**Hand-over after the visit: surveyors of quarries and large farms**

They map sites too large for their multicopters, and there is nowhere to land a plane. They need a fixed-wing survey drone that takes off and lands vertically. We expect to sell 60 a year.

**Flight**
- 1.5 hours on one charge at 14 m/s, including one vertical take-off and landing.
- Dusty sites with air up to 35 °C; no flying in rain.
- Mass: 3,550 g ready to fly. Their ground-risk case is filed at that figure.

**What it carries**
- Their own mapping camera, looking straight down. Allow 350 g. Body 74 × 58 × 42 mm; lens 50 mm across, reaching 30 mm below the body; four M3 threads on 62 × 46 mm.
- Centimetre satellite positioning, encrypted telemetry and object detection on board. Pictures must come off without opening the aircraft.

**Handling**
- Span up to 1.8 m.
- Must pack into 1.3 × 0.9 × 0.4 m in an estate car, and go together in the field without tools.
- The battery must change without tools. They own chargers for six-cell lithium-ion packs, 21.6 V nominal.
- One switch on the aircraft must make every drive dead while people handle it.

**Loads**
- A 3 g pull-up.
- A 3 g landing taken on one corner.
- A tail-first touch of 30 N.
- At least 25 mm of air under the body, for stubble.

**Money**
- Parts and materials under €3,500 per aircraft.
- No more than €5,000 for tooling in total. They expect changes after the first season, and nobody wants to scrap moulds.

Processes and suppliers are open.

## Design

**What the brief really asks**

Hover needs power and cruise needs little drag, and both come from one battery. My mass roll-up is about 4.1 kg, above the 3.55 kg aim, so I size everything for 4.1 kg, or 40 N. A 3 g landing on one corner is then 120 N. At 3 g each removable wing panel lifts 26 N.

**Three rotors, two of which tilt**

The obvious layout is four fixed lift rotors and a pusher. A motor, propeller and controller weigh 110 + 25 + 26 = 161 g, so two more sets add 322 g. Two tilt servos with their brackets add about 175 g. Smaller lift motors would narrow that gap, but four stopped propellers would still drag through the cruise. I use three rotors: the front pair tilts forward for cruise, and only the rear one stops.

The front rotors stand at station 248 (mm aft of the nose), 371 mm either side, and the rear one at 815. With the balance point estimated at 407, the front pair carries (815 − 407)/(815 − 248) = 72% of the weight, 14.4 N each. Each rotor gives an estimated 24 N on a full pack and 20.5 N on a nearly empty one. The front pair runs out first: 2 × 20.5/29 = 1.4 times what hover needs.

Opposite tilt gives yaw. At 12° it makes 2 × 14.4 N × sin 12° × 0.371 m = 2.2 N·m, so the rear motor needs no tilt drive.

**Wing and tail**

A wing of 1.6 m span has about 0.37 m². At 14 m/s (120 Pa) it needs a lift coefficient of 40/(120 × 0.37) = 0.9. The same chords at 1.3 m span would need 1.1, too near the stall. The full 1.8 m would add mass that I cannot spare. The wing sits at 4° to the pod, which keeps the pod within an estimated 4° of level at 14 m/s.

A V-tail needs two surfaces and two servos. Hung downward it would reach 307 mm × sin 35° = 176 mm below a boom that is only 110 mm up, so it points upward.

**Where the aircraft comes apart**

The wing parts 396 mm from the centreline. The core is then 801 mm wide over the tilt screws and 1,168 mm long with its fins off. Panels slide on telescoping spars and are held by a snap-in clip; fins slide on rods until two clips catch. Sprung pins connect the servo leads as the joints close.

**Carbon for bending, thin shells for shape**

Moulded skins would need tool pairs for pod, wing and fins, which €5,000 does not buy. At 60 a year I print the shells and buy carbon tube.

Most wing and fin skins are ASA filament, one 0.4 mm bead thick: 43 g per 0.1 m², against about 80 g for sintered nylon at our 0.8 mm wall. In the wing, webs 18 to 26 mm apart hold them in shape. Segments are printed standing on an end rib. Pod, tail cone, arms, the wing segments that carry them, tips and control surfaces are sintered PA12, which has no weak layers across hinges, screws and landing lugs. Their hollows need openings and slotted sleeves to let the powder out.

The centre spars are 14 × 12 and 10 × 8 mm tubes, running through the pod. At its wall the 3 g moment is 26 N × 500 mm + 27 N × 158 mm = 17.3 N·m. If the main spar takes all of it, with I = 868 mm⁴, it sees 17,300 × 7/868 = 140 MPa, against 500 MPa or more for carbon tube.

The boom is 16 × 14 mm tube. Its weakest place is the slot for the rear motor's leads: 30 N × 170 mm × 8.5/885 mm⁴ = 49 MPa in a tail-first touch.

**The tilt units**

A dual-shaft servo tilts with its motor inside a fork of 2 mm aluminium 5052, cut and bent. The thrust line crosses the tilt axis, so thrust puts no torque on the servo. Its rated 0.8 N·m holds 10 N of side force at the propeller, 75 mm out; the 2.4 N·m stall torque is reserve. Tilting a fast propeller at 400°/s also puts a gyroscopic couple across the fork. That is why the idle side runs in a ball bearing instead of leaving the output shaft to carry it alone.

The sintered arm wraps the wing's leading edge and comes off with two screws and two connectors. The rear motor stands on a split clamp, milled from aluminium 6061 and pinned to the boom.

**Motors and surfaces**

Peak shaft power is 0.42 N·m × 838 rad/s = 352 W. Controllers are limited to 19 A each (410 W at 21.6 V), so three draw 57 A. Electronics and stalled servos add 54 W, or 2.5 A before converter losses and more on a low pack, so the pack's 60 A is not surely kept: before release the limit must drop to 18 A and the hover thrust be worked out again.

An aileron at 16 m/s needs about 157 Pa × 0.017 m² × 0.057 m × 0.5 = 0.08 N·m. The 12 g servo is rated at 0.09 N·m and peaks at 0.25 N·m, through equal 16 mm cranks. The ruddervators are smaller and use the same linkage.

**Standing on the ground**

Two 4 mm plywood skids, laser-cut as trusses, hold the belly 30 mm up. Lugs bear on their top edges. A landing on a skid's front tip puts 120 N × 243/186 = 157 N on the front lug: 157 N/(3.5 × 10 mm) = 4.5 MPa, about a tenth of what PA12 takes. The rear lugs stand under the main spar. A sintered tail skid takes tail-first touches and is replaced with one bolt.

**Inside the pod**

The camera's cradle stands on four dampers in the nose. Square to the pod, the lens would look an estimated 4° ahead of straight down at 14 m/s, so the sintered cradle turns it 4° aft. The pack lies behind it, and moving the pack 20 mm shifts the balance by 880 × 20/4,080 = 4 mm. Flat plywood trays need no tooling. Autopilot, radios and a companion computer share a shelf; the computer detects objects and sends the pictures out by Wi-Fi. A 40 mm fan and eight hatch slots ventilate the pod.

Motor and tilt leads run through the wing's nose, aileron leads behind the main spar, and the rear motor's and tail's leads through the boom, with grommets where they leave arms and boom. Two hoses join the airspeed probe to its sensor inside the nose cone. The arming switch opens the rail that feeds all nine drives. On the pod's tail it would lie about 22 mm ahead of the rear propeller's sweep, so it is sunk into the nose and pressed from ahead. There it is 386 mm from the middle of the nearer tilt fork, round which the blades reach 183 mm. That leaves 203 mm. A hand is about 190 mm long and some are longer, so the gap is no safeguard: rotors arm only by radio, and running ones are stopped by radio, never by hand.

**Assembly and service**

1. Bond the pod segments on pins and stringers, and pass the spars through.
2. Slide deck, shelf and tray in through the open front, and screw them down through the hatch.
3. Screw on the nose, then bond on the centre wing.
4. Screw on the arms and latch the panels.
5. Screw on boom and tail cone, push on the fins, and fit propellers, battery and hatch.

The hatch opens with a sprung bolt, and straps free the pack.

**Check against the brief**

- 1.5 h at 14 m/s: to be tested. 216 Wh × 0.9 = 194 Wh; cruise at an estimated 120 W takes 180 Wh, leaving 14 Wh, or about 85 s of hover at an estimated 27 A. Climb and both transitions must come out of that too, and are still to be worked out.
- 3,550 g: missed, at about 4.1 kg. The risk case must be refiled or mass taken out. I know no cheap way to lose 550 g, as the flight time allows no smaller pack: can the surveyors refile at 4.1 kg before they fly?
- 350 g camera of the given size: fits, on its own four threads. The cradle's 4° cancels the pod's estimated 4° at 14 m/s, so the lens looks straight down; the angle in flight and the view through the window are to be tested.
- Positioning, encrypted telemetry, detection, pictures by Wi-Fi: provided; to be tested.
- Span: met, 1.6 m.
- Packing: met, 1,168 × 801 × 208 mm for the core, propellers turned fore and aft, which leaves 192 mm of height for panels and fins laid on top.
- Field assembly and battery change without tools: met; latch clips, tail clips, hatch bolt and straps all work by hand.
- Customer's chargers: met, a six-cell 21.6 V pack.
- Dead drives: provided on the ground; to be tested. The autopilot holds the rail on in flight.
- 3 g pull-up, corner landing, tail touch: to be tested. The members worked out above have margin, but bonds and thin skins are unproven.
- 25 mm under the body: met, 30 mm.
- 35 °C and dust: to be tested. The open slots suit dry weather only, and with the fan they let dust in: a filter must be added, and is not in the model yet.
- Cost: not costed, so neither €3,500 for parts nor €5,000 for tooling is shown; both need quotes. Printed shells, flat plywood and bought tube avoid moulds.

Weak spots:
- A 3 g pull-up droops the front thrust lines by an estimated 1.4°.
- The surfaces have about 0.8° of free play; whether they can flutter must be settled before the first flight.
- The hatch shuts with about 12 N, but may need 35 N if its dry bolt gets rough.

design.py (build123d, millimetres) builds the pieces and their assembly, and ends with product, the parts list, where each made piece names the folder of its shop programs. Its other words: bodies: what moves as one, the first standing still; joins: how the copies of a body hold; joints: a tree, each at 0 in the pose drawn; stops: copies that meet at the end of a range; loops: pins that close a linkage; springs: their two ends; cables: drawn only; order: each copy with the way it comes from, and how far; show: about six seconds of the product at work; yearly: how many are made in a year; spec: the ratings, loads, sizes and flows of such a product; drives: what moves each axis; tools: tool points with their payload; balances: it walks, flies, swims or balances. Part 1 of 4:

FILE: design.py
"""Tilt-rotor VTOL survey drone: printed pod, wing and V-tail on carbon spars, three rotors.

x runs along the span (+x is the aircraft's left), y aft from the nose tip, z up from the ground.
"""

import math
from dataclasses import dataclass
from functools import cache

from build123d import *


@dataclass(frozen=True)
class Foil:
    """A tapered surface. Each line is (y at x = 0, sweep); thickness and camber are shares of the chord."""

    leading: tuple
    trailing: tuple
    hinge: tuple
    hinge_z: float
    thickness: float
    camber: float
    flap_nose: float  # radius of the control surface's round nose
    flap_lip: float  # the skin ends this far ahead of the hinge
    flap_rod: tuple  # y at x = 0, sweep and z of the rod that ties the flap's segments
    horn_x: float
    bay_tilt: float  # lays the servo along the lower skin


# Printed walls
SKIN = 0.4
WALL = 0.8  # sintered nylon
POWDER_SLOT = 1.2  # along each long thin sleeve, to let the powder out
RIB = 0.9
SEAM_WALL, CENTRE_LAND = 1.0, 1.8  # a skin thickens to this at a bonded seam, most in the centre wing
EDGE_R = 0.6  # trailing edges
BOND = 0.1  # room for adhesive
SLIDE = 0.2  # on diameter, round rods and tubes
LEAD_IN = 0.5  # chamfer of a rod's end and of the mouth of its bore
PRESS_FIT, BEARING_FIT = 0.02, 0.01  # interference in reamed metal, and at a ball bearing
BED_TURN = 38  # the deepest wing segments lie across the printer's bed

# Pod. Rows are y, width, bottom, top and corner radius.
BELLY, ROOF, POD_HALF, SHOULDER = 30, 160, 80, 35  # depth
NOSE_SEAM, FRONT_SEAM, MID_SEAM, CREASE, REAR_SEAM, AFT_SEAM, POD_END = 148, 270, 430, 558, 592, 650, 716
FULL = (2 * POD_HALF, BELLY, ROOF, SHOULDER)
NOSE_ROWS = [(0, 22, 77, 95, 8), (5, 42, 69, 103, 16), (20, 68, 57, 116, 25), (56, 110, 42, 137, 34), (99, 144, 33, 152, 37), (128, 156, 30.5, 158, 36), (NOSE_SEAM, *FULL)]
CONE_ROWS = [(CREASE, *FULL), (REAR_SEAM, 142, 40, 155, 35), (AFT_SEAM, 103, 63, 145, 31), (694, 61, 83, 133, 22), (POD_END, 34, 94, 126, 15)]
FLANGE_W, FLANGE_T, LAND_W, LAND_RAMP = 5, 1.2, 2, 5  # the two faces of a seam
STRINGER_D, STRINGER_Y = 2, (149, 557)  # carbon rods in the four shoulders
STRINGER_R, NOSE_SCREW_R, NOSE_SCREW_ANGLE, NOSE_LUG, SCALLOP_Y = 32.6, 29.5, 38, 10, 106
SEAM_PIN_D, SEAM_PIN_L, PINNED_SEAMS = 2, 10, (REAR_SEAM, AFT_SEAM, FRONT_SEAM, MID_SEAM)
ROOT_WALL = 1.2  # the mid bay's flat sides, between the main spar and the skids
KEEL_X, KEEL_T, KEEL_TOP, KEEL_END = 42, 1.2, 55, 552

# Landing skids, flush with the pod's sides
SKID_T, SKID_H, SKID_Y, SKID_RAKE, SKID_R = 4, 48, (151, 445), 8, 4
SKID_X = POD_HALF - SKID_T
SKID_RAIL, SKID_STRUT, SKID_POST, SKID_BAYS = 8, 7, 18, 4
SKID_LUG_Y, SKID_LUG_W, SKID_SCREW_Z = (219, 405), 10, 36.5  # the rear lugs stand under the main spar
FRAME_TOP, FRAME_KNEE = 49, (66, 75)  # x of the knee's foot and z of its tip
CHEEK_Y, CHEEK_T, CHEEK_Z = (250, 292), 1.6, (42, 56, 64, 72)
TAIL_LEG_Y, TAIL_LEG_CHORD, TAIL_LEG_TOP = 942, (18, 28), 85
TAIL_SHOE, TAIL_SHOE_T = [(7, 920), (18, 924), (15, 936), (15, 960), (11, 964)], 1.6
TAIL_SOCKET_Z, TAIL_SOCKET_HALF, TAIL_SCREW_Z = 71, 3.7, 77

# Hatch
HATCH_Y, HATCH_SPLIT, HATCH_HALF, HATCH_R = (229, 466), 351.5, (60, 48.5), (14, 22)
HATCH_T, HATCH_LAP, RIM_T = 1.15, 5, 2.4
HATCH_Z = ROOF + BOND
VENTS, VENT_PITCH, VENT_W, VENT_Y = 8, 6.3, 3, (420, 449)
TONGUE_X, HATCH_RIB_Y = 20, (314, 332, 382, 412)
BOLT_Y, BOLT_THROW, BOLT_KNOB, BOLT_L, BOLT_Z = 230.5, 4, (235, 242), 22.5, 156
BOLT_NOSE, BOLT_RAMP = 6, 25  # length of the bolt's nose, and the angle of its ramp from upright
HOUSING_SCREW_X, HOUSING_SCREW_Y, BOSS_H, HOUSING_EAR = 7, 255, 5, 1.5
SPRING_D, SPRING_WIRE, SPRING_FITTED, SPRING_FREE, SPRING_COILS = 5, 0.5, 17, 23, 12

# Fittings on the pod
ANTENNA_Y, ANTENNA_D, ANTENNA_H, ANTENNA_SCREW_X = 167, 68, 17, 28
GRILLE_Y, GRILLE_D, GRILLE_SLOTS = 513, 43, (6.2, 10.2, 14.2, 18.2)
FAN_W, FAN_T, FAN_HOLES, FAN_TOP, FAN_PLAY, FAN_BARB = 40, 10, 32, 152, 0.2, 0.6
RECESS_X, RECESS_Y, RECESS_D, RECESS_Z, RECESS_FLOOR, SWITCH_D = -22, 85, 34, 139, 2, 7  # in the nose, away from all propellers and beside the hoses
PROBE_Z, PROBE_D, PROBE_Y, HOLDER_D, HOLDER_Y = 124, 4, (-21, 72), 16, (20, 52)
P_CLIP_SCREW, P_CLIP_PAD = (POD_HALF, 206, 124), 2
P_CLIP_W, P_CLIP_T, P_CLIP_REACH, P_CLIP_R = 8, 0.8, 7.5, 2.3  # holds the antenna's lead
PLY = 3

# Inside the pod
DECK_TOP, SHELF_Z = KEEL_TOP + PLY, 113
TRAY_Y, TRAY_HALF, SHELF_Y, SHELF_HALF = (80, 339), 58, (414, 552), 55
TRAY_EAR_Y, TRAY_EAR_HALF = (140, 150), 68
DECK_Y, DECK_WAIST, DECK_HALF = (341, 500), 406, (57, 47)
# Every screw and pillar on the keels stands under the hatch
TRAY_SCREWS = [(x, y) for y in (255, 325) for x in (KEEL_X, -KEEL_X)]
DECK_SCREWS = [(x, 347) for x in (KEEL_X, -KEEL_X)]
PILLARS, PILLAR_STUD = [(x, 437) for x in (39, -39)], 8
TAB_Y, TAB_HALF, TAB_W, TAB_PAD, PAD_SQUEEZE = 544, 73, 16, (10, 12, 3), 0.8
# The pack's place sets the balance point, y = 407 or 28% of the root chord; its straps let it shift 20 either way
BATTERY, BATTERY_Y, STRAP_Y, STRAP_W = (72, 130, 44), 255, (232, 278), 20
CAMERA, CAMERA_Y, LENS_D, LENS_L, CRADLE_Z = (74, 58, 42), 116, 50, 30, 70
CAMERA_TILT = 4  # turns the lens aft, as the pod flies nose-up
WINDOW_D, WINDOW_T, WINDOW_Z, WINDOW_TILT, APERTURE = 58, 1.5, 33.9, -5, 48
CAMERA_SCREWS = [(x, y) for x in (31, -31) for y in (23, -23)]
DAMPERS = [(x, y) for x in (51, -51) for y in (29, -29)]
DAMPER_HOLE = 6
SENSOR, SENSOR_Y, SENSOR_Z = (22, 20, 9), 132, 154
AUTOPILOT, AUTOPILOT_Y, COMPUTER_Y = (39, 54, 17), 445, 521
RADIO_AT, RECEIVER_AT = (41, 467), (-41, 457)
COMPUTER_HOLES = [(x, y) for x in (29, -29) for y in (24.5, -24.5)]
ESC, ESC_X, ESC_Y = (24, 50, 8), (27, -27, 0), 470  # left, right, rear
SPACER_H = 5
BOARD, BOARD_Y, BOARD_T, BOARD_R, BOARD_HOLE_D = (110, 78), 393, 1.6, 3, 3.2
PACK_VOLTS, PACK_AMPS, MOTOR_AMPS = 21.6, 60, 19  # each motor controller limits what it draws from the pack to this
BOARD_HOLES = [(side * x, y) for x, y in ((27, -34), (51, 5)) for side in (1, -1)]
SOCKETS = {  # on the power board; all stand under the hatch, ahead of the main spar and the shelf
    "battery": (0, -33), "left motor": (17.3, -2.5), "right motor": (-10.7, -2.5), "rear motor": (3.3, -2.5),
    **{f"{side} {name}": (sign * x, y) for side, sign in (("left", 1), ("right", -1)) for name, x, y in (
        ("tail", 37, -34), ("aileron", 47, -34), ("throttle", 35, -23.5), ("tilt", 46, -23.5), ("outputs", 45, -12))},
    "arming": (33, -12), "autopilot": (36, -4),
    "rear throttle": (-33, -12), "computer": (-26.5, -4), "camera": (-35, -4), "fan": (-42.5, -4),
}
XT60_PITCH, XT30_PITCH = 7.2, 5

# Wing; its own frame has z = 0 in the chord plane
WING_Z, INCIDENCE = 97, 4
WING = Foil((321.5, 4), (617, -5), (552, -4.1), 4.4, 0.125, 0.03, 7.2, 4, (540, 0, 2.7), 540, 3.6)  # section
ROOT_SEAM, INNER_SEAM, PANEL_JOINT, PANEL_SEAM, TIP_SEAM = 193, 344, 396, 533, 693
TIP_ROWS = [(715, 373, 555, 0.3), (738, 381, 555, 1.5), (760, 396, 556, 3.5), (780, 416, 559, 6), (793, 437, 562, 8.5), (800, 451, 564, 10)]  # x, both edges, rise
SPAR_Z, SPARS = 6, [(405, 14, 12), (480, 10, 8)]  # y, centre spar, outer spar
OUTER_SPAR_X = (296, 715)
CENTRE_SPAR_L = 790  # it stops on the end ribs of both arm segments
# Webs every 20 mm or so keep the one-bead skins from buckling and denting
PANEL_WEBS = (386, 424, 443, 462)
CENTRE_WEBS = (365, *PANEL_WEBS, 505, 530, 556)
MOTOR_DUCT_Y, MOTOR_DUCT_Z, SERVO_DUCT_Y = 375.5, 4.5, 452.5
WALL_CONNECTOR_Z, TILT_LEAD_Z = -1.5, 13  # where the leads of an arm pass the pod's wall
AILERON_X, AILERON_SEAM, AILERON_ROD_X, FLAP_GAP = (370, 667), 512, (375, 535), 1.2
STUB_KNUCKLE, SHORT_KNUCKLE, KNUCKLE_L, KNUCKLE_X = (387, 16), (403, 12), 27, (477.5, 560.5, 644)
HINGE_D, COVE_GAP = 2, 0.6
PIP_X, PIP_Y, PIP_D, PIP_H = 380, 13, 4, 0.7  # on each aileron stub, behind the hinge
STUB_PIN_X, AILERON_PIN_X = (360, 395), (397, 681)
LATCH_Y, LATCH_Z, LATCH, LATCH_PLATE, LATCH_LEG_X, LATCH_DEPTH = 427, 22, 24, (40, 16), 12, 12
LATCH_BARB, LATCH_PLAY, LATCH_DOWEL = 0.8, 0.25, (5, 6, 6)

# Servo linkage of all four surfaces, a parallelogram
LINK, CRANK, CRANK_T, HORN_T = 52, 16, 1.8, 3.6
BALL_D, BALL_W, BALL_LINK_L, BALL_LINK_THREAD, PUSHROD_L, M2_FREE = 4.8, 5, 15, 9, 35, 2.2
LINK_X = (HORN_T + BALL_W) / 2  # the pushrod runs straight between horn and crank
CRANK_X = LINK_X + (BALL_W + CRANK_T) / 2
SERVO_HALF, SERVO_MIDDLE, LUG_X, LUG_PITCH, POST_END = 5.8, -5.5, (7, 8.6), 28, 15
COVER_T, COVER_SCREW_X, COVER_SCREW_PITCH = 1, 18.5, 30
AILERON_THROW, RUDDERVATOR_THROW = 20, 22

# Arms and tilt units. Rows are y, top width, full width, bottom, top and the height of the shoulder.
ARM_X, PIVOT_Y, PIVOT_Z = 371, 247, 12
FORK_HALF, FORK_H, FORK_BACK, SHEET, SHEET_R = 26.5, 24, 21, 2, 2
ARM_FRONT = PIVOT_Y + FORK_BACK
ARM_ROWS = [(ARM_FRONT, 47, 50, 0, 24, 1.5), (287, 29, 32, -2, 25, 1.5), (335, 31, 34, -10, 26, 2), (349, 33, 44, -13, 26, 10), (377, 33, 44, -14, 26, 7), (398, 34, 37, -14, 23, 2)]
ARM_WALL, ARM_RIB, ARM_ROOM_END, ARM_SCREW_Y, ARM_SCREW_X, ARM_SCREW_Z = 1, 1.3, 366, 387, 11, -9.6
ARM_ROOM_HALF = 19.3  # the side walls thicken where the saddle forks round the leading edge
ARM_SEAT_Y, ARM_SEAT_W = (358, 396), 9  # two flat rails under the wing
ARM_BOSS_Y, ARM_BOSS = (346, 362), (23.4, 14)  # on the leading edge: it pilots the arm and holds its two connectors
ARM_BULKHEAD_Y = (346.5, 348)  # stands on the boss, and bears the arm's downward loads
ARM_GUSSET_X, ARM_GUSSET_Y, ARM_GUSSET_TOP = 13.5, 328, 5  # carry the lower jaw into the side walls
MOTOR_CONNECTOR_X, TILT_CONNECTOR_X = 4.2, -6.8
CONNECTOR_D, CONNECTOR_FLAT, TILT_CONNECTOR, CONNECTOR_L, CONNECTOR_FLANGE = 11, 4.5, (6, 11), 11, 1.5
GROMMET_Y, GROMMET_BORE, GROMMET_D = 302, 12, 15  # where the leads leave the arm
FORK_SCREWS = [(x, z) for x in (13, -13) for z in (6.5, -6.5)]
TILT_SERVO, TILT_SERVO_Z, DISC_D, DISC_PCD = (40, 20), (-10, 30), 20, 14
BEARING_D, BEARING_W, BEARING_FLANGE = 8, 4, 0.9  # F693ZZ
CRADLE_W, CRADLE_LOW, CRADLE_TOP, CRADLE_SCREWS = 26, 13, 35, [(5, 22), (-5, 22)]
FORK_HOLE, CRADLE_HOLE, CRADLE_R = 12, 10, 4
TILT_RANGE = (-12, 90)

# Motors and propellers. Blade rows are radius, leading edge, trailing edge and thickness.
MOTOR_D, MOTOR_H, MOTOR_PCD, SHAFT_D, HUB_D, HUB_H = 36, 35, 25, 5, 20, 9
PROP_PITCH = 165
BLADE_ROWS = [(7, 6, -6, 6), (16, 10, -5.5, 5), (30, 13, -6, 3.8), (50, 15, -9.5, 3), (75, 14.5, -12, 2.5), (100, 12.5, -10, 2), (130, 9, -6.5, 1.5), (152, 4.5, -5, 1.1), (161, 1.5, -4.5, 0.9), (165, -1, -4, 0.7)]
PROP_ANGLES = (52.5, 69.5, 48.5)  # left, right, rear

# Boom and rear motor
BOOM_Z, BOOM_D, BOOM_BORE, BOOM_Y, SLEEVE_D = 110, 16, 14, (594, 1145), 18.4
BOOM_SCREWS = [(672, 20, 9), (929, 16, 6.2), (1138, 16, 6.2)]  # y, length, diameter of the recess
BOOM_PLUG_L, BOOM_PLUG_TOP, BOOM_SCREW_TIP, M3_CLOSE = 10, 6.5, 2, 3.2  # heights over the boom's axis
BOOM_PLUG_LEG = 3.5  # under the boom's axis; a servo lead's JST PHR-3, 7.8 x 4.5, passes between the legs
POD_WEBS = [(-45, WALL), (45, WALL), (180, 2 * WALL)]  # hold the boom in the pod: angle from upright and thickness
REAR_MOTOR_Y, REAR_LEAD_Y, LEAD_SLOT = 815, 776, (16, 7)
TAIL_LEAD_Y = 1042
SADDLE_TOP, SADDLE_PLATE, CAP_LOW = 24, 4, -12  # keeps the rear propeller 15 off the fins
CLAMP, CLAMP_R, CLAMP_GAP, CLAMP_SCREW_X, CLAMP_THREAD, CLAMP_PIN_D = (30, 11), 2, 0.5, 11.5, 10, 3

# Tail; a fin's own frame starts at the leading edge of its root rib
CONE_D, CONE_Y, CONE_SEAM, CONE_R = 48, (906, 1147), 1030, (9, 5)
SLEEVE_WINDOWS = [(961, 1006), (1090, 1128)]  # lighten the boom's sleeve and let the powder out
DIHEDRAL, FIN_ROOT, FIN_SKEW = 35, (61, 964), 6
FIN = Foil((0, 19.8), (172, 7.5), (131, 9.2), 0, 0.11, 0, 4.2, 2.8, (147, 9.2, 0), 55.5, 1.4)  # section
ROOT_RIB_T, FIN_SEAM, FIN_TIP_SEAM, STUB_X = 3, 113, 236, -45
FIN_TIP_ROWS = [(244, 90, 204, 0), (251, 99, 205, 0), (257, 113, 205, 0), (262, 135, 204, 0), (266, 172, 201, 0)]
FIN_RODS = [(58, 4, -42, 108), (115, 5, -36, 245)]  # y, diameter, both ends
FIN_WEBS = (93,)
FIN_KNUCKLE, FIN_PIN_X, FIN_TIE_X, FIN_PLUG_Y = (115, 22), (0.5, 244), (90, 136), 76
CLIP_Y, CLIP_BASE, CLIP_TONGUE, CLIP_HOOK = (26, 98), (18, 20, 3.2), (22, 14, 2.2), 1.3
# Panel connectors: three sprung pins, pressed in 1 of their 1.5 travel, on flat pads that allow 1 of offset
PLUG, PLUG_SEAT, PLUG_WINDOW, CONTACT_PITCH, CONTACT_GAP = (10, 11, 5), 11.4, 8.4, 3.4, 0.5

# Screws
M3_FREE, M25_FREE, M3_TAP_DRILL, TAP_RUN_OUT, INSERT_D, INSERT_L, WASHER_T = 3.4, 2.9, 2.5, 2, 4, 5, 0.5
TAPPING_CORE, TAPPING_FREE = 1.7, 2.4  # for 2.2 tapping screws

UP, DOWN, AFT, FORE, LEFT, RIGHT = (0, 0, 1), (0, 0, -1), (0, 1, 0), (0, -1, 0), (1, 0, 0), (-1, 0, 0)
CUT, KEEP, HERE = Mode.SUBTRACT, Mode.INTERSECT, Location()
ON_BASE = (Align.CENTER, Align.CENTER, Align.MIN)
FAR = 1500


# ---------------------------------------------------------------- features


def about(half, middle=0):
    return middle - half, middle + half


def facing(point, way):
    """The place whose z axis points that way."""
    return Plane(point, z_dir=way).location


def polar(radius, angle):
    return radius * math.cos(math.radians(angle)), radius * math.sin(math.radians(angle))


def block(x, y, z, mode=Mode.ADD, at=HERE):
    """A box between limits."""
    with Locations(at * Pos(min(x), min(y), min(z))):
        Box(*(max(v) - min(v) for v in (x, y, z)), align=Align.MIN, mode=mode)


def slab(x=(-FAR, FAR), y=(-FAR, FAR), z=(-FAR, FAR), mode=KEEP):
    """Trims the part to limits."""
    block(x, y, z, mode)


def pegs(points, way, d, length, mode=Mode.ADD, at=HERE):
    """Cylinders that start at the points."""
    with Locations(*(at * facing(p, way) for p in points)):
        Cylinder(d / 2, length, align=ON_BASE, mode=mode)


def holes(points, way, d, depth, at=HERE):
    pegs(points, way, d, depth, CUT, at)


def lead_ins(points, way, d, size=LEAD_IN, at=HERE):
    """Chamfers the mouths of bores that start at the points."""
    with Locations(*(at * facing(p, way) * Pos(0, 0, -size) for p in points)):
        Cone(d / 2 + 2 * size, d / 2 - size, 3 * size, align=ON_BASE, mode=CUT)


def flares(points, way, d, at=HERE):
    """Leaves in a room a bell on the mouth of each thin sleeve, which carries its lead-in."""
    with Locations(*(at * facing(p, way) * Pos(0, 0, -1.2) for p in points)):
        Cone(d / 2 + 1.1, d / 2 - 0.1, 3.6, align=ON_BASE, mode=CUT)


def prism(plane, corners, span, mode=Mode.ADD):
    """A polygon extruded between two distances from its plane."""
    with BuildSketch(plane.offset(min(span))) as outline:
        Polygon(*corners, align=None)
    extrude(outline.sketch, max(span) - min(span), plane.z_dir, mode=mode)


def diamond(x, y, half):
    """A square on its corner."""
    return (x - half, y), (x, y - half), (x + half, y), (x, y + half)


def turned(corners, mode=Mode.ADD, at=HERE):
    """A body of revolution about z from (radius, z) corners."""
    with BuildSketch(Plane.XZ) as outline:
        Polygon(*corners, align=None)
    add(at * Solid.revolve(outline.sketch.face(), 360, Axis.Z), mode=mode)


def handed(part, side, turn=0):
    """The left (1) or the mirrored right (-1) piece, turned about x as it lies on the printer's bed."""
    with BuildPart() as piece:
        add(Rot(turn, 0, 0) * (part if side > 0 else part.mirror(Plane.YZ)))
    return piece.part


def pair(place, own="x"):
    """A place on the left and its image on the right, for a piece that is mirrored or even along its own axis."""
    plane, image = Plane(place), lambda v: Vector(-v.X, v.Y, v.Z)
    x, z = image(plane.x_dir) * (-1 if own == "x" else 1), image(plane.z_dir) * (-1 if own == "z" else 1)
    return [place, Plane(image(plane.origin), x, z).location]


# ---------------------------------------------------------------- the pod's skin


def eased(rows, y):
    """The row at y, on curves that pass through the given rows and never overshoot them."""
    rates = [[(v - u) / (b[0] - a[0]) for u, v in zip(a, b)] for a, b in zip(rows, rows[1:])]
    slopes = [rates[0], *([2 * p * q / (p + q) if p * q > 0 else 0 for p, q in zip(a, b)] for a, b in zip(rates, rates[1:])), rates[-1]]
    k = max(i for i in range(len(rows) - 1) if rows[i][0] <= y)
    step = rows[k + 1][0] - rows[k][0]
    t = (y - rows[k][0]) / step
    return [(1 + 2 * t) * (1 - t) ** 2 * a + t * (1 - t) ** 2 * step * p + t * t * (3 - 2 * t) * b + t * t * (t - 1) * step * q
            for a, b, p, q in zip(rows[k], rows[k + 1], slopes[k], slopes[k + 1])]


def pod_row(y):
    return eased(NOSE_ROWS, y)[1:] if y < NOSE_SEAM else eased(CONE_ROWS, y)[1:] if y > CREASE else FULL


def pod_section(y, inset=0, like=None):
    """The section at y; an inset is measured square to the skin where that is steepest."""
    station = y if like is None else like
    width, bottom, top, radius = pod_row(station)
    if not NOSE_SEAM <= station <= CREASE:
        ahead = pod_row(station + 1)
        inset *= math.hypot(1, max(abs(ahead[0] - width) / 2, abs(ahead[1] - bottom), abs(ahead[2] - top)))
    with BuildSketch(Plane.XZ.offset(-y)) as section:
        with Locations((0, (bottom + top) / 2)):
            RectangleRounded(width - 2 * inset, top - bottom - 2 * inset, radius - inset)
    return section.sketch


@cache
def pod_body(front, back, inset=0):
    """The pod between two stations, solid."""
    with BuildPart() as body:
        if front < NOSE_SEAM:
            loft([pod_section(y, inset) for y in (0, 2, 5, 11, 20, 32, 46, 62, 80, 98, 115, 131, NOSE_SEAM)])
        if back > NOSE_SEAM and front < CREASE:
            extrude(pod_section(NOSE_SEAM, inset), CREASE - NOSE_SEAM, AFT)
        if back > CREASE:
            loft([pod_section(CREASE + (POD_END - CREASE) * k / 10, inset) for k in range(11)])
        slab(y=(front, back))
    return body.part


def pod_room(front, back):
    """The room in a segment, with a flange at its front and a land for the next flange at its back."""
    with BuildPart() as room:
        add(pod_body(front + FLANGE_T, back - LAND_RAMP, WALL))
        extrude(pod_section(front - 1, FLANGE_W, like=front), FLANGE_T + 2, AFT)
        ramp = [pod_section(back - LAND_RAMP + step, WALL + 0.05) for step in (-1, 0.1)]
        loft([*ramp, pod_section(back - 1, LAND_W), pod_section(back + 0.5, LAND_W, like=back)], ruled=True)
    return room.part


def shoulders(radius, angle, y):
    """A point in each of the pod's four round corners."""
    x, z = polar(radius, angle)
    return [(side * (POD_HALF - SHOULDER + x), y, height) for height in (ROOF - SHOULDER + z, BELLY + SHOULDER - z) for side in (1, -1)]


def seam_pins(y):
    width, bottom, top, _ = pod_row(y)
    return [(side * (width / 2 - 4), y, (bottom + top) / 2 + 14 * (y == REAR_SEAM)) for side in (1, -1)]


def hatch_outline(z, grow=0):
    with BuildSketch(Plane.XY.offset(z)) as outline:
        (front, back), (wide, narrow) = HATCH_Y, HATCH_HALF
        Polygon((-wide, front), (wide, front), (narrow, back), (-narrow, back), align=None)
        ends = outline.vertices().group_by(Axis.Y)
        fillet(ends[0], HATCH_R[0])
        fillet(outline.vertices().group_by(Axis.Y)[-1], HATCH_R[1])
        if grow:
            offset(amount=grow)
    return outline.sketch


# ---------------------------------------------------------------- the skin of wing and fins


def swept(line, x):
    return line[0] + x * math.tan(math.radians(line[1]))


def foil_point(foil, leading, trailing, q):
    """A point of the four-digit section: q runs from 1 at the upper trailing edge through 0 at the nose to -1."""
    chord, t = trailing - EDGE_R - leading, q * q
    half = 5 * foil.thickness * chord * (0.2969 * abs(q) - 0.126 * t - 0.3516 * t**2 + 0.2843 * t**3 - 0.1036 * t**4) + EDGE_R * t
    mean = foil.camber * chord * (1 - ((t - 0.4) / (0.4 if t < 0.4 else 0.6)) ** 2)
    return Vector(0, leading + chord * t, mean + math.copysign(half, q))


def foil_top(foil, x, y):
    leading, trailing = swept(foil.leading, x), swept(foil.trailing, x)
    return foil_point(foil, leading, trailing, math.sqrt((y - leading) / (trailing - leading))).Z


def foil_section(foil, x, leading=None, trailing=None, rise=0, inset=0):
    """The section at x; with an inset, the room inside it, which ends where the skins nearly meet."""
    if leading is None:
        leading, trailing = swept(foil.leading, x), swept(foil.trailing, x)
    end = math.sqrt(1 - (inset - 0.1) / (1.17 * foil.thickness * (trailing - leading))) if inset > 0 else 1
    shares = [(math.sin(math.pi * k / 24) + k / 12) / 2 for k in range(-12, 13)]
    points = []
    for q in (-end * share for share in shares):
        run = (foil_point(foil, leading, trailing, q - 1e-4) - foil_point(foil, leading, trailing, q + 1e-4)).normalized()
        points.append(foil_point(foil, leading, trailing, q) + Vector(x, -run.Z * inset, run.Y * inset + rise))
    skin = Edge.make_spline(points, parameters=shares)
    tail = (points[0] + points[-1]) / 2 + Vector(0, 0.85 * EDGE_R, 0)
    return Face(Wire([skin, Edge.make_line(points[-1], points[0]) if inset else Edge.make_three_point_arc(points[-1], tail, points[0])]))


def foil_body(foil, inner, outer, inset=0):
    with BuildPart() as body:
        loft([foil_section(foil, x, inset=inset) for x in (inner, outer)], ruled=True)
    return body.part


def room_stations(rib, mouth, wall, land=SEAM_WALL):
    """Places and walls along a segment that has a rib at one end and is open at the other."""
    way = math.copysign(1, mouth - rib)
    return [(rib + way * RIB, wall), (mouth - way * (2 * land + 0.1), wall), (mouth - way * (land - 0.1), land), (mouth + way, land)]


def foil_room(foil, rib, mouth, wall=SKIN, land=SEAM_WALL):
    with BuildPart() as room:
        loft([foil_section(foil, x, inset=inset) for x, inset in room_stations(rib, mouth, wall, land)], ruled=True)
    return room.part


def hinge_at(foil, x):
    """A frame on the hinge line, with its x along the line."""
    return Pos(x, swept(foil.hinge, x), foil.hinge_z) * Rot(0, 0, foil.hinge[1])


def flap_rod_at(foil, x):
    return Pos(x, swept(foil.flap_rod, x), foil.flap_rod[2]) * Rot(0, 0, foil.flap_rod[1])


def servo_at(foil):
    """The servo's frame: on its shaft, in the plane of its crank."""
    return hinge_at(foil, foil.horn_x) * Rot(foil.bay_tilt, 0, 0) * Pos(CRANK_X, -LINK, 0)


def clip_at(y):
    """The flat seat of a tail clip, sunk into the fin's upper skin."""
    x = CLIP_TONGUE[0]
    slope = math.degrees(math.atan((foil_top(FIN, x, y + 5) - foil_top(FIN, x, y - 5)) / 10))
    return Pos(0, y, round(foil_top(FIN, x, y) - 0.5, 1)) * Rot(round(slope), 0, 0)


def grommet_at():
    """On the sloping underside of the left arm."""
    (front, _, _, high, *_), (back, _, _, low, *_) = ARM_ROWS[1:3]
    slope = (low - high) / (back - front)
    return Pos(ARM_X, GROMMET_Y, high + slope * (GROMMET_Y - front)) * Rot(math.degrees(math.atan(slope)), 0, 0)


WINDOW_AT = Pos(0, CAMERA_Y, WINDOW_Z) * Rot(WINDOW_TILT, 0, 0)
CAMERA_SEAT = Pos(0, 0, PLY - LENS_L) * Rot(CAMERA_TILT, 0, 0) * Pos(0, 0, LENS_L)  # on the cradle; the lens turns about the middle of its front
WING_AT = Pos(0, SPARS[0][0], WING_Z + SPAR_Z) * Rot(-INCIDENCE, 0, 0) * Pos(0, -SPARS[0][0], -SPAR_Z)
LATCH_AT = Pos(PANEL_JOINT, LATCH_Y, LATCH_Z)
FIN_AT = Pos(0, 0, BOOM_Z) * Rot(0, -DIHEDRAL, 0) * Pos(*FIN_ROOT, 0) * Rot(0, 0, FIN_SKEW)
WING_PLUG_AT, FIN_PLUG_AT = Pos(PANEL_JOINT, SERVO_DUCT_Y, SPAR_Z), Pos(0, FIN_PLUG_Y, 0)


# ---------------------------------------------------------------- pod


def keels_and_channels(front, back, screws):
    """Leaves in a room the two keels that carry the trays, their bosses, and the stringers' channels."""
    for x in (KEEL_X, -KEEL_X):
        half = [(KEEL_T / 2, 0), (KEEL_T / 2, KEEL_TOP - WALL), (1.5, KEEL_TOP - WALL), (1.5, KEEL_TOP)]
        corners = [*half, *((-u, z) for u, z in reversed(half))]
        prism(Plane.XZ, [(x + u, z) for u, z in corners], (2 - NOSE_SEAM, -KEEL_END), CUT)
    for x, y in screws:
        prism(Plane.XY, diamond(math.copysign(KEEL_X, x), y, 5.5 + KEEL_X - abs(x)), (KEEL_TOP - 9, KEEL_TOP), CUT)
    holes(shoulders(STRINGER_R, 45, NOSE_SEAM - 2), AFT, STRINGER_D + SLIDE + 2 * WALL, CREASE - NOSE_SEAM + 1)
    for p, centre in zip(shoulders(STRINGER_R, 45, 0), shoulders(0, 0, 0)):  # adhesive is run in along these slots
        block((0, STRINGER_D + WALL), about(POWDER_SLOT / 2), (front + 4, back - 7), at=Plane(p, Vector(centre) - Vector(p), AFT).location)


def landing_frame(y):
    """Leaves in a room the frame between two skid lugs, which spreads a landing to the keels and side walls."""
    half = [(POD_HALF, BELLY), (POD_HALF, FRAME_KNEE[1]), (FRAME_KNEE[0], FRAME_TOP)]
    with BuildSketch(Plane.XZ.offset(-y)) as frame:
        Polygon(*half, *((-x, z) for x, z in reversed(half)), align=None)
        with Locations(*((x, (BELLY + FRAME_TOP) / 2) for x in about(KEEL_X / 2))):
            SlotOverall(KEEL_X - 10, 9, mode=CUT)
    extrude(frame.sketch, FLANGE_T / 2, both=True, mode=CUT)


def skid_screws(x, stations=SKID_LUG_Y):
    """Places that face outward, left before right."""
    return [facing((side * x, y, SKID_SCREW_Z), (side, 0, 0)) for side in (1, -1) for y in stations]


def skid_mounts(y, front, back):
    """On each side a lug, whose ledge bears on the skid's top edge, and the bay's share of the cheek that holds the skid upright."""
    low, root, knee, top = CHEEK_Z
    edge, outside = POD_HALF - 0.5, POD_HALF + CHEEK_T
    lug = [(SKID_X - 9, BELLY + 2), (SKID_X, BELLY + 2), (SKID_X, SKID_H), (edge, SKID_H), (edge, knee), (SKID_X - 17, BELLY + 10)]
    cheek = [(POD_HALF + SLIDE, low + 1), (POD_HALF + SLIDE + LEAD_IN, low), (outside, low), (outside, knee), (edge, top), (SKID_X, root), (POD_HALF + SLIDE, root)]
    for side in (1, -1):
        prism(Plane.XZ, [(side * x, z) for x, z in lug], about(SKID_LUG_W / 2, -y))
        prism(Plane.XZ, [(side * x, z) for x, z in cheek], (-max(front, CHEEK_Y[0]), -min(back, CHEEK_Y[1])))


def skid_holes(y):
    for at in skid_screws(SKID_X, [y]):
        holes([(0, 0, 0)], DOWN, INSERT_D, INSERT_L + 1.5, at)


def keel_holes(front, back, screws):
    """Lightening holes in the keels away from the frames, the inserts' holes and the stringers' bores."""
    for y in range(front + 18, back - 12, 22):
        if all(abs(y - v) > 12 for _, v in screws) and all(abs(y - v) > 12 for v in SKID_LUG_Y):
            for x in about(KEEL_X):
                prism(Plane.YZ, diamond(y, BELLY + 12, 8), about(1, x), CUT)
    holes([(x, y, KEEL_TOP) for x, y in screws], DOWN, INSERT_D, INSERT_L + 2)
    holes(shoulders(STRINGER_R, 45, NOSE_SEAM), AFT, STRINGER_D + SLIDE, STRINGER_Y[1] - NOSE_SEAM + BOND)
    lead_ins(shoulders(STRINGER_R, 45, front), AFT, STRINGER_D + SLIDE)


@cache
def hatch_rim():
    """The thicker border of the hatch opening."""
    with BuildPart() as rim:
        extrude(hatch_outline(ROOF - 12, -1.5), 14, UP)
        block(about(HATCH_HALF[0] - 2.5), (HATCH_Y[0] - 4, HATCH_Y[0] + 16), (ROOF - 12, ROOF + 2))
        add(pod_body(HATCH_Y[0], CREASE, RIM_T), mode=CUT)
        loft([pod_section(HATCH_Y[0] - 4.5, WALL - 0.3), pod_section(HATCH_Y[0], RIM_T)], ruled=True, mode=CUT)
    return rim.part


def hatch_opening():
    extrude(hatch_outline(ROOF - 12, -HATCH_LAP), 14, UP, mode=CUT)


def wall_doublers(y, d, z=SPAR_Z):
    """Leaves a cone on each side wall round a spar or a connector."""
    with Locations(*(WING_AT * facing((side * POD_HALF, y, z), (-side, 0, 0)) for side in (1, -1))):
        Cone(d / 2 + 8, d / 2 + 2, 5, align=ON_BASE, mode=CUT)


def wall_holes(y, d, z=SPAR_Z):
    holes([(-POD_HALF - 1, y, z)], LEFT, d, 2 * POD_HALF + 2, WING_AT)


def wall_seats(y, d, z=SPAR_Z):
    """Bores through both doublers, with a lead-in at each mouth."""
    wall_holes(y, d + SLIDE, z)
    lead_ins([(POD_HALF, y, z), (5 - POD_HALF, y, z)], RIGHT, d + SLIDE, at=WING_AT)
    lead_ins([(-POD_HALF, y, z), (POD_HALF - 5, y, z)], LEFT, d + SLIDE, at=WING_AT)


def wing_fairings(front, back):
    """The wing's trailing edge, carried in to the tapering pod."""
    with BuildPart() as wedge:
        add(WING_AT * foil_body(WING, 55, POD_HALF))
        slab(y=(front, back))
    add([wedge.part, wedge.part.mirror(Plane.YZ)])


def pin_bosses(y, way):
    """Leaves in a room the bosses of a seam's two pins, on the side of the seam that way (1 is aft)."""
    for x, _, z in seam_pins(y):
        if way > 0:
            holes([(x, y - 2, z)], AFT, 6, SEAM_PIN_L / 2 + 4)
        else:
            foot = math.copysign(pod_row(y - 22)[0] / 2 + 1, x)
            rings = [Face(Wire.make_circle(r, Plane(p, z_dir=AFT))) for r, p in ((1, (foot, y - 22, z)), (3.5, (x, y - 6, z)), (3.5, (x, y + 2, z)))]
            loft(rings, ruled=True, mode=CUT)


def pin_holes(y, way):
    holes(seam_pins(y), way, SEAM_PIN_D + SLIDE, SEAM_PIN_L / 2 + 0.5)
    lead_ins(seam_pins(y), way, SEAM_PIN_D + SLIDE)


def boom_sleeve(front, back, webs):
    """Leaves in a room the boom's sleeve, and the webs that hold it."""
    holes([(0, front, BOOM_Z)], AFT, SLEEVE_D, back - front)
    for angle, thickness in webs:
        block(about(thickness / 2), (front, back), (0, 2 * POD_HALF), CUT, Pos(0, 0, BOOM_Z) * Rot(0, angle, 0))


def boom_screw_seat(length):
    """The screw's tip ends inside its plug in the boom, clear of the leads."""
    return BOOM_Z + BOOM_SCREW_TIP + length


def boom_screw_column(y, _, recess):
    prism(Plane.XY, diamond(0, y, recess / 2 + 3.5), (BOOM_Z, ROOF), CUT)


def boom_screw_holes(y, length, recess):
    """A sunk screw that pins the boom and draws it tight against its sleeve; without it the boom slides out."""
    seat = [(0, y, boom_screw_seat(length))]
    holes(seat, UP, recess, 30)
    holes(seat, DOWN, M3_CLOSE, length)


def make_nose_cone():
    lugs = shoulders(NOSE_SCREW_R, NOSE_SCREW_ANGLE, NOSE_SEAM + 1)
    with BuildPart() as room:
        add(pod_body(20, NOSE_SEAM - FLANGE_T, WALL))
        extrude(pod_section(NOSE_SEAM + 1, FLANGE_W), FLANGE_T + 2, FORE)
        loft([pod_section(21, WALL + 0.1), pod_section(20, WALL + 0.02), pod_section(3, 5, like=5)], ruled=True)
        holes(lugs, FORE, 9, 62)
        holes([(0, HOLDER_Y[1] + 2, PROBE_Z)], FORE, HOLDER_D + 3, HOLDER_Y[1])  # socket of the probe holder
        holes([(0, 0, 0)], DOWN, WINDOW_D + 2, 15, WINDOW_AT)  # flat seat of the window
        holes([(RECESS_X, RECESS_Y, RECESS_Z - RECESS_FLOOR)], UP, RECESS_D + 2.6, 20)  # recess of the arming switch
        block(about(SENSOR[0] / 2 + 1), (SENSOR_Y - SENSOR[1] / 2 - 1, NOSE_SEAM + 2), (SENSOR_Z, ROOF), CUT)  # flat seat of the airspeed sensor
        for side in (1, -1):  # hold the tray's ears down
            block((side * (TRAY_EAR_HALF - 6), side * POD_HALF), (TRAY_EAR_Y[0] - 2.5, NOSE_SEAM + 2), (KEEL_TOP - 5, DECK_TOP + 3), CUT)
    with BuildPart() as nose:
        add(pod_body(0, NOSE_SEAM))
        add(room.part, mode=CUT)
        holes(lugs, FORE, M3_FREE, NOSE_LUG + 2)
        holes(shoulders(NOSE_SCREW_R, NOSE_SCREW_ANGLE, NOSE_SEAM - NOSE_LUG), FORE, 6.2, 70)
        for (x, _, z), (u, _, v) in zip(lugs, shoulders(0, 0, 0)):  # scallops
            with BuildSketch(Plane((x, SCALLOP_Y, z), AFT, (x - u, 0, z - v))) as scallop:
                SlotOverall(62, 6)
            extrude(scallop.sketch, 8, mode=CUT)
        slot = [(TRAY_EAR_Y[0] - 1, PLY / 2 + BOND), (NOSE_SEAM - 3, PLY / 2 + BOND), (NOSE_SEAM, PLY / 2 + 1)]
        prism(Plane.YZ, [(y, KEEL_TOP + PLY / 2 + side * z) for side in (1, -1) for y, z in slot[::side]], about(TRAY_EAR_HALF + 0.5), CUT)
        holes([(0, HOLDER_Y[1], PROBE_Z)], FORE, HOLDER_D + SLIDE, 45)
        holes([(0, HOLDER_Y[1], PROBE_Z)], AFT, 7, 20)
        holes([(0, 0, 1)], DOWN, APERTURE, 10, WINDOW_AT)  # the camera looks down
        holes([(RECESS_X, RECESS_Y, RECESS_Z)], UP, RECESS_D, 20)
        holes([(RECESS_X, RECESS_Y, RECESS_Z)], DOWN, SWITCH_D + SLIDE, 3)
    return nose.part


def make_front_bay():
    screws = TRAY_SCREWS[:2]
    with BuildPart() as room:
        add(pod_room(NOSE_SEAM, FRONT_SEAM))
        keels_and_channels(NOSE_SEAM, FRONT_SEAM, screws)
        landing_frame(SKID_LUG_Y[0])
        pin_bosses(FRONT_SEAM, -1)
        add(hatch_rim(), mode=CUT)
        holes(shoulders(NOSE_SCREW_R, NOSE_SCREW_ANGLE, NOSE_SEAM - 2), AFT, 9, 11)
        for x in about(ANTENNA_SCREW_X):
            prism(Plane.YZ, [(ANTENNA_Y - 13, ROOF), (ANTENNA_Y - 4, ROOF - 8), (ANTENNA_Y + 4, ROOF - 8), (ANTENNA_Y + 4, ROOF)], about(4, x), CUT)
        holes([P_CLIP_SCREW], RIGHT, P_CLIP_W + 3, P_CLIP_PAD)
    with BuildPart() as bay:
        add(pod_body(NOSE_SEAM, FRONT_SEAM))
        skid_mounts(SKID_LUG_Y[0], NOSE_SEAM, FRONT_SEAM)
        add(room.part, mode=CUT)
        hatch_opening()
        keel_holes(NOSE_SEAM, FRONT_SEAM, screws)
        holes(shoulders(NOSE_SCREW_R, NOSE_SCREW_ANGLE, NOSE_SEAM), AFT, INSERT_D, INSERT_L + 2.5)
        holes([(x, ANTENNA_Y, ROOF) for x in about(ANTENNA_SCREW_X)], DOWN, INSERT_D, INSERT_L + 1.5)
        holes([(0, ANTENNA_Y, ROOF)], DOWN, 12, 3)  # the antenna's lead
        holes([P_CLIP_SCREW], RIGHT, M3_FREE, P_CLIP_PAD)
        skid_holes(SKID_LUG_Y[0])
        pin_holes(FRONT_SEAM, FORE)
    return bay.part


def make_mid_bay():
    screws, (spar_y, spar_d, _) = TRAY_SCREWS[2:] + DECK_SCREWS, SPARS[0]
    with BuildPart() as room:
        add(pod_room(FRONT_SEAM, MID_SEAM))
        keels_and_channels(FRONT_SEAM, MID_SEAM, screws)
        landing_frame(SKID_LUG_Y[1])
        for side in (1, -1):
            slab(x=(side * (POD_HALF - ROOT_WALL), side * FAR), mode=CUT)
        add(hatch_rim(), mode=CUT)
        wall_doublers(spar_y, spar_d)
        wall_doublers(MOTOR_DUCT_Y, CONNECTOR_D, WALL_CONNECTOR_Z)
        pin_bosses(FRONT_SEAM, 1)
        pin_bosses(MID_SEAM, -1)
    with BuildPart() as bay:
        add(pod_body(FRONT_SEAM, MID_SEAM))
        skid_mounts(SKID_LUG_Y[1], FRONT_SEAM, MID_SEAM)
        add(room.part, mode=CUT)
        hatch_opening()
        keel_holes(FRONT_SEAM, MID_SEAM, screws)
        skid_holes(SKID_LUG_Y[1])
        wall_seats(spar_y, spar_d)
        wall_seats(MOTOR_DUCT_Y, CONNECTOR_D, WALL_CONNECTOR_Z)
        wall_holes(MOTOR_DUCT_Y, 12, TILT_LEAD_Z)  # passes the tilt lead's plug
        pin_holes(FRONT_SEAM, AFT)
        pin_holes(MID_SEAM, FORE)
    return bay.part


def make_rear_bay():
    spar_y, spar_d, _ = SPARS[1]
    (tab, end), gap = about(TAB_W / 2, TAB_Y), PLY + TAB_PAD[2] - PAD_SQUEEZE
    slot, middle = [(end + 1, gap / 2), (tab, gap / 2), (tab - 22, gap / 2 + 1.6)], SHELF_Z + gap / 2
    with BuildPart() as jaws:  # the shelf's tabs slide in here and squeeze their foam pads
        for side in (1, -1):
            wall, edge = side * POD_HALF, side * (TAB_HALF - 4)
            prism(Plane.XY, [(wall, tab - 20), (wall, end), (edge, end), (edge, tab - 7)], about(gap / 2 + 2.4, middle))
        prism(Plane.YZ, [(y, middle + side * z) for side in (1, -1) for y, z in slot[::side]], about(POD_HALF), CUT)
    with BuildPart() as room:
        add(pod_room(MID_SEAM, REAR_SEAM))
        keels_and_channels(MID_SEAM, CREASE, PILLARS)
        add([hatch_rim(), jaws.part], mode=CUT)
        wall_doublers(spar_y, spar_d)
        pin_bosses(MID_SEAM, 1)
        pin_bosses(REAR_SEAM, -1)
    with BuildPart() as bay:
        add(pod_body(MID_SEAM, REAR_SEAM))
        wing_fairings(CREASE + 1, REAR_SEAM)
        add(room.part, mode=CUT)
        hatch_opening()
        keel_holes(MID_SEAM, KEEL_END, PILLARS)
        wall_seats(spar_y, spar_d)
        wall_holes(SERVO_DUCT_Y, 10)
        holes([(0, GRILLE_Y, ROOF)], DOWN, GRILLE_D + SLIDE, 3)
        pin_holes(MID_SEAM, AFT)
        pin_holes(REAR_SEAM, FORE)
    return bay.part


def make_aft_bay():
    with BuildPart() as room:
        add(pod_room(REAR_SEAM, AFT_SEAM))
        boom_sleeve(REAR_SEAM - 2, AFT_SEAM + 2, POD_WEBS)
        pin_bosses(REAR_SEAM, 1)
        pin_bosses(AFT_SEAM, -1)
    with BuildPart() as bay:
        add(pod_body(REAR_SEAM, AFT_SEAM))
        wing_fairings(REAR_SEAM, AFT_SEAM)
        add(room.part, mode=CUT)
        holes([(0, BOOM_Y[0] - 2 * BOND, BOOM_Z)], AFT, BOOM_D + SLIDE, 100)
        holes([(0, REAR_SEAM, BOOM_Z)], AFT, BOOM_BORE, 5)
        lead_ins([(0, AFT_SEAM, BOOM_Z)], FORE, BOOM_D + SLIDE, 0.3)
        pin_holes(REAR_SEAM, AFT)
        pin_holes(AFT_SEAM, FORE)
    return bay.part


def make_boom_socket():
    with BuildPart() as room:
        add(pod_body(AFT_SEAM + FLANGE_T, POD_END - 3, SEAM_WALL))
        extrude(pod_section(AFT_SEAM - 1, FLANGE_W, like=AFT_SEAM), FLANGE_T + 2, AFT)
        boom_sleeve(AFT_SEAM - 2, POD_END, [(0, WALL), *POD_WEBS])
        boom_screw_column(*BOOM_SCREWS[0])
        pin_bosses(AFT_SEAM, 1)
    with BuildPart() as socket:
        add(pod_body(AFT_SEAM, POD_END))
        add(room.part, mode=CUT)
        holes([(0, AFT_SEAM, BOOM_Z)], AFT, BOOM_D + SLIDE, 100)
        lead_ins([(0, POD_END, BOOM_Z)], FORE, BOOM_D + SLIDE)
        boom_screw_holes(*BOOM_SCREWS[0])
        pin_holes(AFT_SEAM, AFT)
    return socket.part


@cache
def hatch():
    """The whole hatch: a shell that lies on the roof, with lips inside the opening."""
    with BuildPart() as lips:
        extrude(hatch_outline(ROOF - 6), 10, UP)
        extrude(hatch_outline(ROOF - 6, -HATCH_LAP - 0.4 - HATCH_T), 10, UP, mode=CUT)
        slab(y=(HATCH_Y[0] + 30, HATCH_Y[1] - 30))
        block(about(HATCH_HALF[1] - 0.5), about(FLANGE_T, HATCH_SPLIT), (ROOF - 5, ROOF + 1))  # the halves are bonded here
        for y in HATCH_RIB_Y:  # bear the thumb that presses it shut
            block(about(POD_HALF), about(HATCH_T / 2, y), (ROOF - 5, ROOF + 1))
        extrude(hatch_outline(ROOF - 7, -HATCH_LAP - 0.4), 12, UP, mode=KEEP)
    with BuildPart() as under:
        add(pod_body(NOSE_SEAM, CREASE, -BOND))
        add(lips.part, mode=CUT)
    with BuildPart() as lid:
        extrude(hatch_outline(ROOF - 8), 12, UP)
        add(pod_body(NOSE_SEAM, CREASE, -BOND - HATCH_T), mode=KEEP)
        add(under.part, mode=CUT)
    return lid.part


def housing_screws(z):
    return [(x, HOUSING_SCREW_Y, z) for x in about(HOUSING_SCREW_X)]

def make_front_hatch():
    (front, back), low, high = about(4, HOUSING_SCREW_Y), HATCH_Z - BOSS_H, HATCH_Z + 0.5
    with BuildPart() as half:
        add(hatch())
        slab(y=(0, HATCH_SPLIT))
        block(about(2.1), (BOLT_KNOB[0], BOLT_KNOB[1] + BOLT_THROW), about(3, ROOF), CUT)
        for x in about(HOUSING_SCREW_X):  # the bolt's housing slides in between these bosses and stops on their ramps
            prism(Plane.YZ, [(front, high), (front, low), (back, low), (back + high - low, high)], about(2.6, x))
        holes(housing_screws(low), UP, TAPPING_CORE, BOSS_H + 0.2)
    return half.part


def make_rear_hatch():
    rim, under = HATCH_Y[1] - HATCH_LAP, ROOF - RIM_T - 0.4
    with BuildPart() as half:
        add(hatch())
        slab(y=(HATCH_SPLIT, FAR))
        for k in range(VENTS):
            block(about(VENT_W / 2, (k - (VENTS - 1) / 2) * VENT_PITCH), VENT_Y, about(3, ROOF), CUT)
        for x in about(TONGUE_X):  # tongues under the rear rim
            corners = [(rim - 11, ROOF + 0.6), (rim - 4, under - 3), (rim + 4, under - 3), (rim + 4, under), (rim - 0.6, under), (rim - 0.6, ROOF + 0.6)]
            prism(Plane.YZ, corners, about(2, x))
    return half.part


def make_hatch_bolt():
    """As the hatch is pressed shut, the rim rides up the ramp on its nose and pushes it back."""
    low, under = BOLT_Z - 3.5, ROOF - RIM_T - 0.2
    back, step = BOLT_Y + BOLT_L, HATCH_Y[0] + HATCH_LAP + 1
    heel, foot = BOLT_Y + BOLT_NOSE, under - 1 - BOLT_THROW / math.tan(math.radians(BOLT_RAMP))
    nose = [(BOLT_Y, under), (BOLT_Y, under - 1), (BOLT_Y + BOLT_THROW, foot), (heel, foot), (heel, low)]
    with BuildPart() as bolt:
        prism(Plane.YZ, [*nose, (back, low), (back, ROOF - 0.1), (step, ROOF - 0.1), (step, under)], about(2.5))
        block(about(1.85), BOLT_KNOB, (BOLT_Z, ROOF + 4))
        block(about(1.85), (BOLT_KNOB[0] - BOLT_THROW + 0.4, BOLT_KNOB[1]), (HATCH_Z + HATCH_T + 0.4, ROOF + 4))
        pegs([(0, back, BOLT_Z)], AFT, SPRING_D - 2 * SPRING_WIRE - 0.5, 4)
    return bolt.part


def make_bolt_housing():
    """A channel screwed under the hatch, which guides the bolt and seats its spring."""
    front, back, low = HATCH_Y[0] + HATCH_LAP + 1.5, BOLT_Y + BOLT_L + SPRING_FITTED, BOLT_Z - 3.7
    half, ear, stop = HOUSING_SCREW_X + 2.6, HATCH_Z - BOSS_H, HOUSING_SCREW_Y + 4 + BOSS_H
    with BuildPart() as housing:
        block(about(4.2), (front, back + 1.5), (low - 1.3, HATCH_Z))
        block(about(half), about(4, HOUSING_SCREW_Y), (ear - HOUSING_EAR, ear))
        prism(Plane.YZ, [(stop, HATCH_Z), (stop - 1, HATCH_Z - 1), (stop - 1, HATCH_Z - 2), (back + 1.5, HATCH_Z - 2), (back + 1.5, HATCH_Z)], about(half))
        block(about(2.75), (front, back), (low, HATCH_Z), CUT)
        slab(about(2.75), (front, BOLT_Y + BOLT_NOSE + BOLT_THROW + 0.5), mode=CUT)  # the bolt's nose draws back into this notch
        holes(housing_screws(ear), DOWN, TAPPING_FREE, HOUSING_EAR)
    return housing.part


def make_bolt_spring():
    with BuildPart() as spring:
        pegs([(0, 0, 0)], UP, SPRING_D, SPRING_FITTED)
        holes([(0, 0, 0)], UP, SPRING_D - 2 * SPRING_WIRE, SPRING_FITTED)
    return spring.part


def make_grille():
    """The round guard, on a shroud that is bonded under the roof; z = 0 is the fan's face."""
    under, top = ROOF - WALL - FAN_TOP, ROOF + 0.6 - FAN_TOP
    inner, outer, floor, tip = FAN_W / 2 + FAN_PLAY, FAN_W / 2 + FAN_PLAY + 1.4, -FAN_T - FAN_PLAY, FAN_W / 2 - FAN_BARB
    arm = [(inner, -3), (inner, -16.9), (tip, -18.7), (tip, -19.5), (inner + 0.4, -23), (outer, -23), (outer, -3)]
    with BuildPart() as grille:
        with BuildSketch(Plane.XY.offset(under - 1.2)):
            RectangleRounded(GRILLE_D + 6, GRILLE_D + 6, 6)
        extrude(amount=1.2)
        pegs([(0, 0, 0)], UP, FAN_W + 1, under)
        for side in (1, -1):  # the fan slides in from the hatch like a drawer, and two barbs close behind its corners
            block((side * inner, side * outer), (-FAN_W / 2, outer), (floor, under))
            block((side * (inner - 3), side * outer), (-FAN_W / 2, outer), (floor - 1.2, floor))
            block((side * (inner - 6), side * outer), (inner, outer), (floor - 1.2, under))
            block((side * inner, side * outer), (-FAN_W, -4), (floor + 1, -1), CUT)
            prism(Plane.XY, [(side * x, y) for x, y in arm], (floor + 2, -2))
        pegs([(0, 0, under)], UP, GRILLE_D, top - under)
        holes([(0, 0, 0)], UP, FAN_W - 1.5, top - 2)
        with BuildSketch():
            for radius in reversed(GRILLE_SLOTS):
                Circle(radius + 1)
                Circle(radius - 1, mode=CUT)
            Rectangle(GRILLE_D, 2.4, mode=CUT)
            Rectangle(2.4, GRILLE_D, mode=CUT)
        extrude(amount=top, mode=CUT)
        holes([(0, 0, top)], DOWN, 3.5, 0.4)
    return grille.part


def make_probe_holder():
    length = HOLDER_Y[1] - HOLDER_Y[0]
    with BuildPart() as holder:
        pegs([(0, 0, 0)], UP, HOLDER_D, length)
        chamfer(holder.edges().filter_by(GeomType.CIRCLE), 0.6)
        holes([(0, 0, 0)], UP, PROBE_D + BOND, length)
    return holder.part


def make_camera_cradle():
    """Floats level on four dampers; between its two rails the camera's seat is turned aft."""
    half = CAMERA[0] / 2 + 1
    with BuildPart() as cradle:
        with BuildSketch():
            RectangleRounded(2 * TRAY_HALF, 72, 6)
            Rectangle(2 * half, 72, mode=CUT)
            round_holes(DAMPERS, DAMPER_HOLE)
            windows([(x, 0) for x in about(TRAY_HALF)], (36, 40))
        extrude(amount=PLY)
        for side in (1, -1):
            block((side * half, side * (half + 2.5)), about(36), about(4, PLY / 2))
        block(about(half + 1), about(33), (-PLY, 0), at=CAMERA_SEAT)
        holes([(0, 0, 1)], DOWN, LENS_D + 1, PLY + 2, CAMERA_SEAT)
        holes([(x, y, 1) for x, y in CAMERA_SCREWS], DOWN, M3_FREE, PLY + 2, CAMERA_SEAT)
    return cradle.part


# Laser-cut plywood. Each outline is a sketch of its own, which the laser follows.


def windows(places, size):
    with Locations(*places):
        RectangleRounded(*size, 5, mode=CUT)


def round_holes(places, d):
    with Locations(*places):
        Circle(d / 2, mode=CUT)


def plate(outline, thickness):
    with BuildPart() as piece:
        extrude(outline, thickness, UP)
    return piece.part


def make_skid():
    """A runner under a truss, with a post at each lug; its x runs aft and its y up, and it fits either side."""
    (front, back), (first, last) = SKID_Y, SKID_LUG_Y
    low, high = SKID_RAIL / 2, SKID_H - SKID_RAIL / 2
    nodes = [(front + SKID_RAKE, low), *((first + k * (last - first) / SKID_BAYS, low if k % 2 else high) for k in range(SKID_BAYS + 1))]
    corners = [(front, SKID_H), (front + SKID_RAKE, 0), (back - SKID_RAKE, 0), (back, SKID_H)]
    with BuildSketch() as openings:
        Polygon(*corners, align=None)
        offset(amount=-SKID_RAIL)
        for a, b in zip(nodes, nodes[1:]):
            SlotCenterPoint((Vector(a) + Vector(b)) / 2, b, SKID_STRUT, mode=CUT)
        with Locations(*((y, SKID_H / 2) for y in SKID_LUG_Y)):
            Rectangle(SKID_POST, SKID_H, mode=CUT)
        fillet(openings.vertices(), SKID_R / 2)
    with BuildSketch() as outline:
        Polygon(*corners, align=None)
        fillet(outline.vertices(), SKID_R)
        add(openings.sketch, mode=CUT)
        round_holes([(y, SKID_SCREW_Z) for y in SKID_LUG_Y], M3_FREE + SLIDE)
    return plate(outline.sketch, SKID_T)


def make_battery_tray():
    """Carries the battery, and the camera on a tongue whose ears the nose holds down."""
    with BuildSketch() as outline:
        with Locations((0, sum(TRAY_Y) / 2)):
            RectangleRounded(2 * TRAY_HALF, TRAY_Y[1] - TRAY_Y[0], 5)
        for side in (1, -1):
            windows([(side * (TRAY_HALF + 1), TRAY_Y[1])], (20, 320))
            windows([(side * TRAY_HALF, CAMERA_Y)], (26, 40))
        with Locations((0, sum(TRAY_EAR_Y) / 2)):
            RectangleRounded(2 * TRAY_EAR_HALF, TRAY_EAR_Y[1] - TRAY_EAR_Y[0], 2)
        round_holes([(0, CAMERA_Y)], LENS_D + 8)
        round_holes([(x, CAMERA_Y + y) for x, y in DAMPERS], DAMPER_HOLE)
        round_holes(TRAY_SCREWS, M3_FREE)
        windows([(0, 176 + 45 * k) for k in range(4)], (56, 37))
        with Locations(*((x, y) for x in about(BATTERY[0] / 2 + 1) for y in STRAP_Y)):
            RectangleRounded(3, STRAP_W + 2, 0.8, mode=CUT)
    return plate(outline.sketch, PLY)


def make_power_deck():
    """Carries the power board and the three motor controllers."""
    with BuildSketch() as outline:
        for half, back in zip(DECK_HALF, (DECK_WAIST, DECK_Y[1])):
            with Locations((0, (DECK_Y[0] + back) / 2)):
                RectangleRounded(2 * half, back - DECK_Y[0], 5)
        round_holes([*DECK_SCREWS, *PILLARS, *((x, BOARD_Y + y) for x, y in BOARD_HOLES)], M3_FREE)
        windows([(0, BOARD_Y - 5)], (72, 44))
        windows([(0, BOARD_Y + 36)], (58, 24))
        windows([(x, ESC_Y) for x in ESC_X], (12, 34))
    return plate(outline.sketch, PLY)


def make_avionics_shelf():
    """Slides in over the spars; it is screwed to the pillars beside the autopilot, and its tabs are wedged in the rear bay."""
    with BuildSketch() as outline:
        with Locations((0, sum(SHELF_Y) / 2)):
            RectangleRounded(2 * SHELF_HALF, SHELF_Y[1] - SHELF_Y[0], 6)
        windows([(x, COMPUTER_Y - 3) for x in about(SHELF_HALF)], (40, 36))
        with Locations((0, TAB_Y)):
            RectangleRounded(2 * TAB_HALF, TAB_W, 3)
        round_holes(PILLARS, M3_FREE)
        round_holes([(x, COMPUTER_Y + y) for x, y in COMPUTER_HOLES], 3)
        windows([(0, COMPUTER_Y - 9)], (44, 52))
        windows([(0, AUTOPILOT_Y)], (24, 38))
        windows([RADIO_AT], (14, 30))
    return plate(outline.sketch, PLY)


def make_camera_window():
    with BuildSketch() as outline:
        Circle(WINDOW_D / 2)
    return plate(outline.sketch, WINDOW_T)


def make_power_board():
    with BuildSketch() as outline:
        RectangleRounded(*BOARD, BOARD_R)
        round_holes(BOARD_HOLES, BOARD_HOLE_D)
    return plate(outline.sketch, BOARD_T)


# ---------------------------------------------------------------- what wing and fins share


def webs(places, wall=SKIN):
    """Leaves in a room upright webs along the span."""
    for y in places:
        block((-FAR, FAR), about(wall / 2, y), about(40), CUT)


def spar_webs(spars, z, wall=SKIN):
    """Leaves in a room a shear web and a sleeve for each spar."""
    webs([y for y, _ in spars], wall)
    for y, d in spars:
        holes([(-100, y, z)], LEFT, d + SLIDE + 2 * wall, 1000)


def spar_flares(spars, z, x, way):
    for y, d in spars:
        flares([(x, y, z)], way, d + SLIDE + 2 * SKIN)
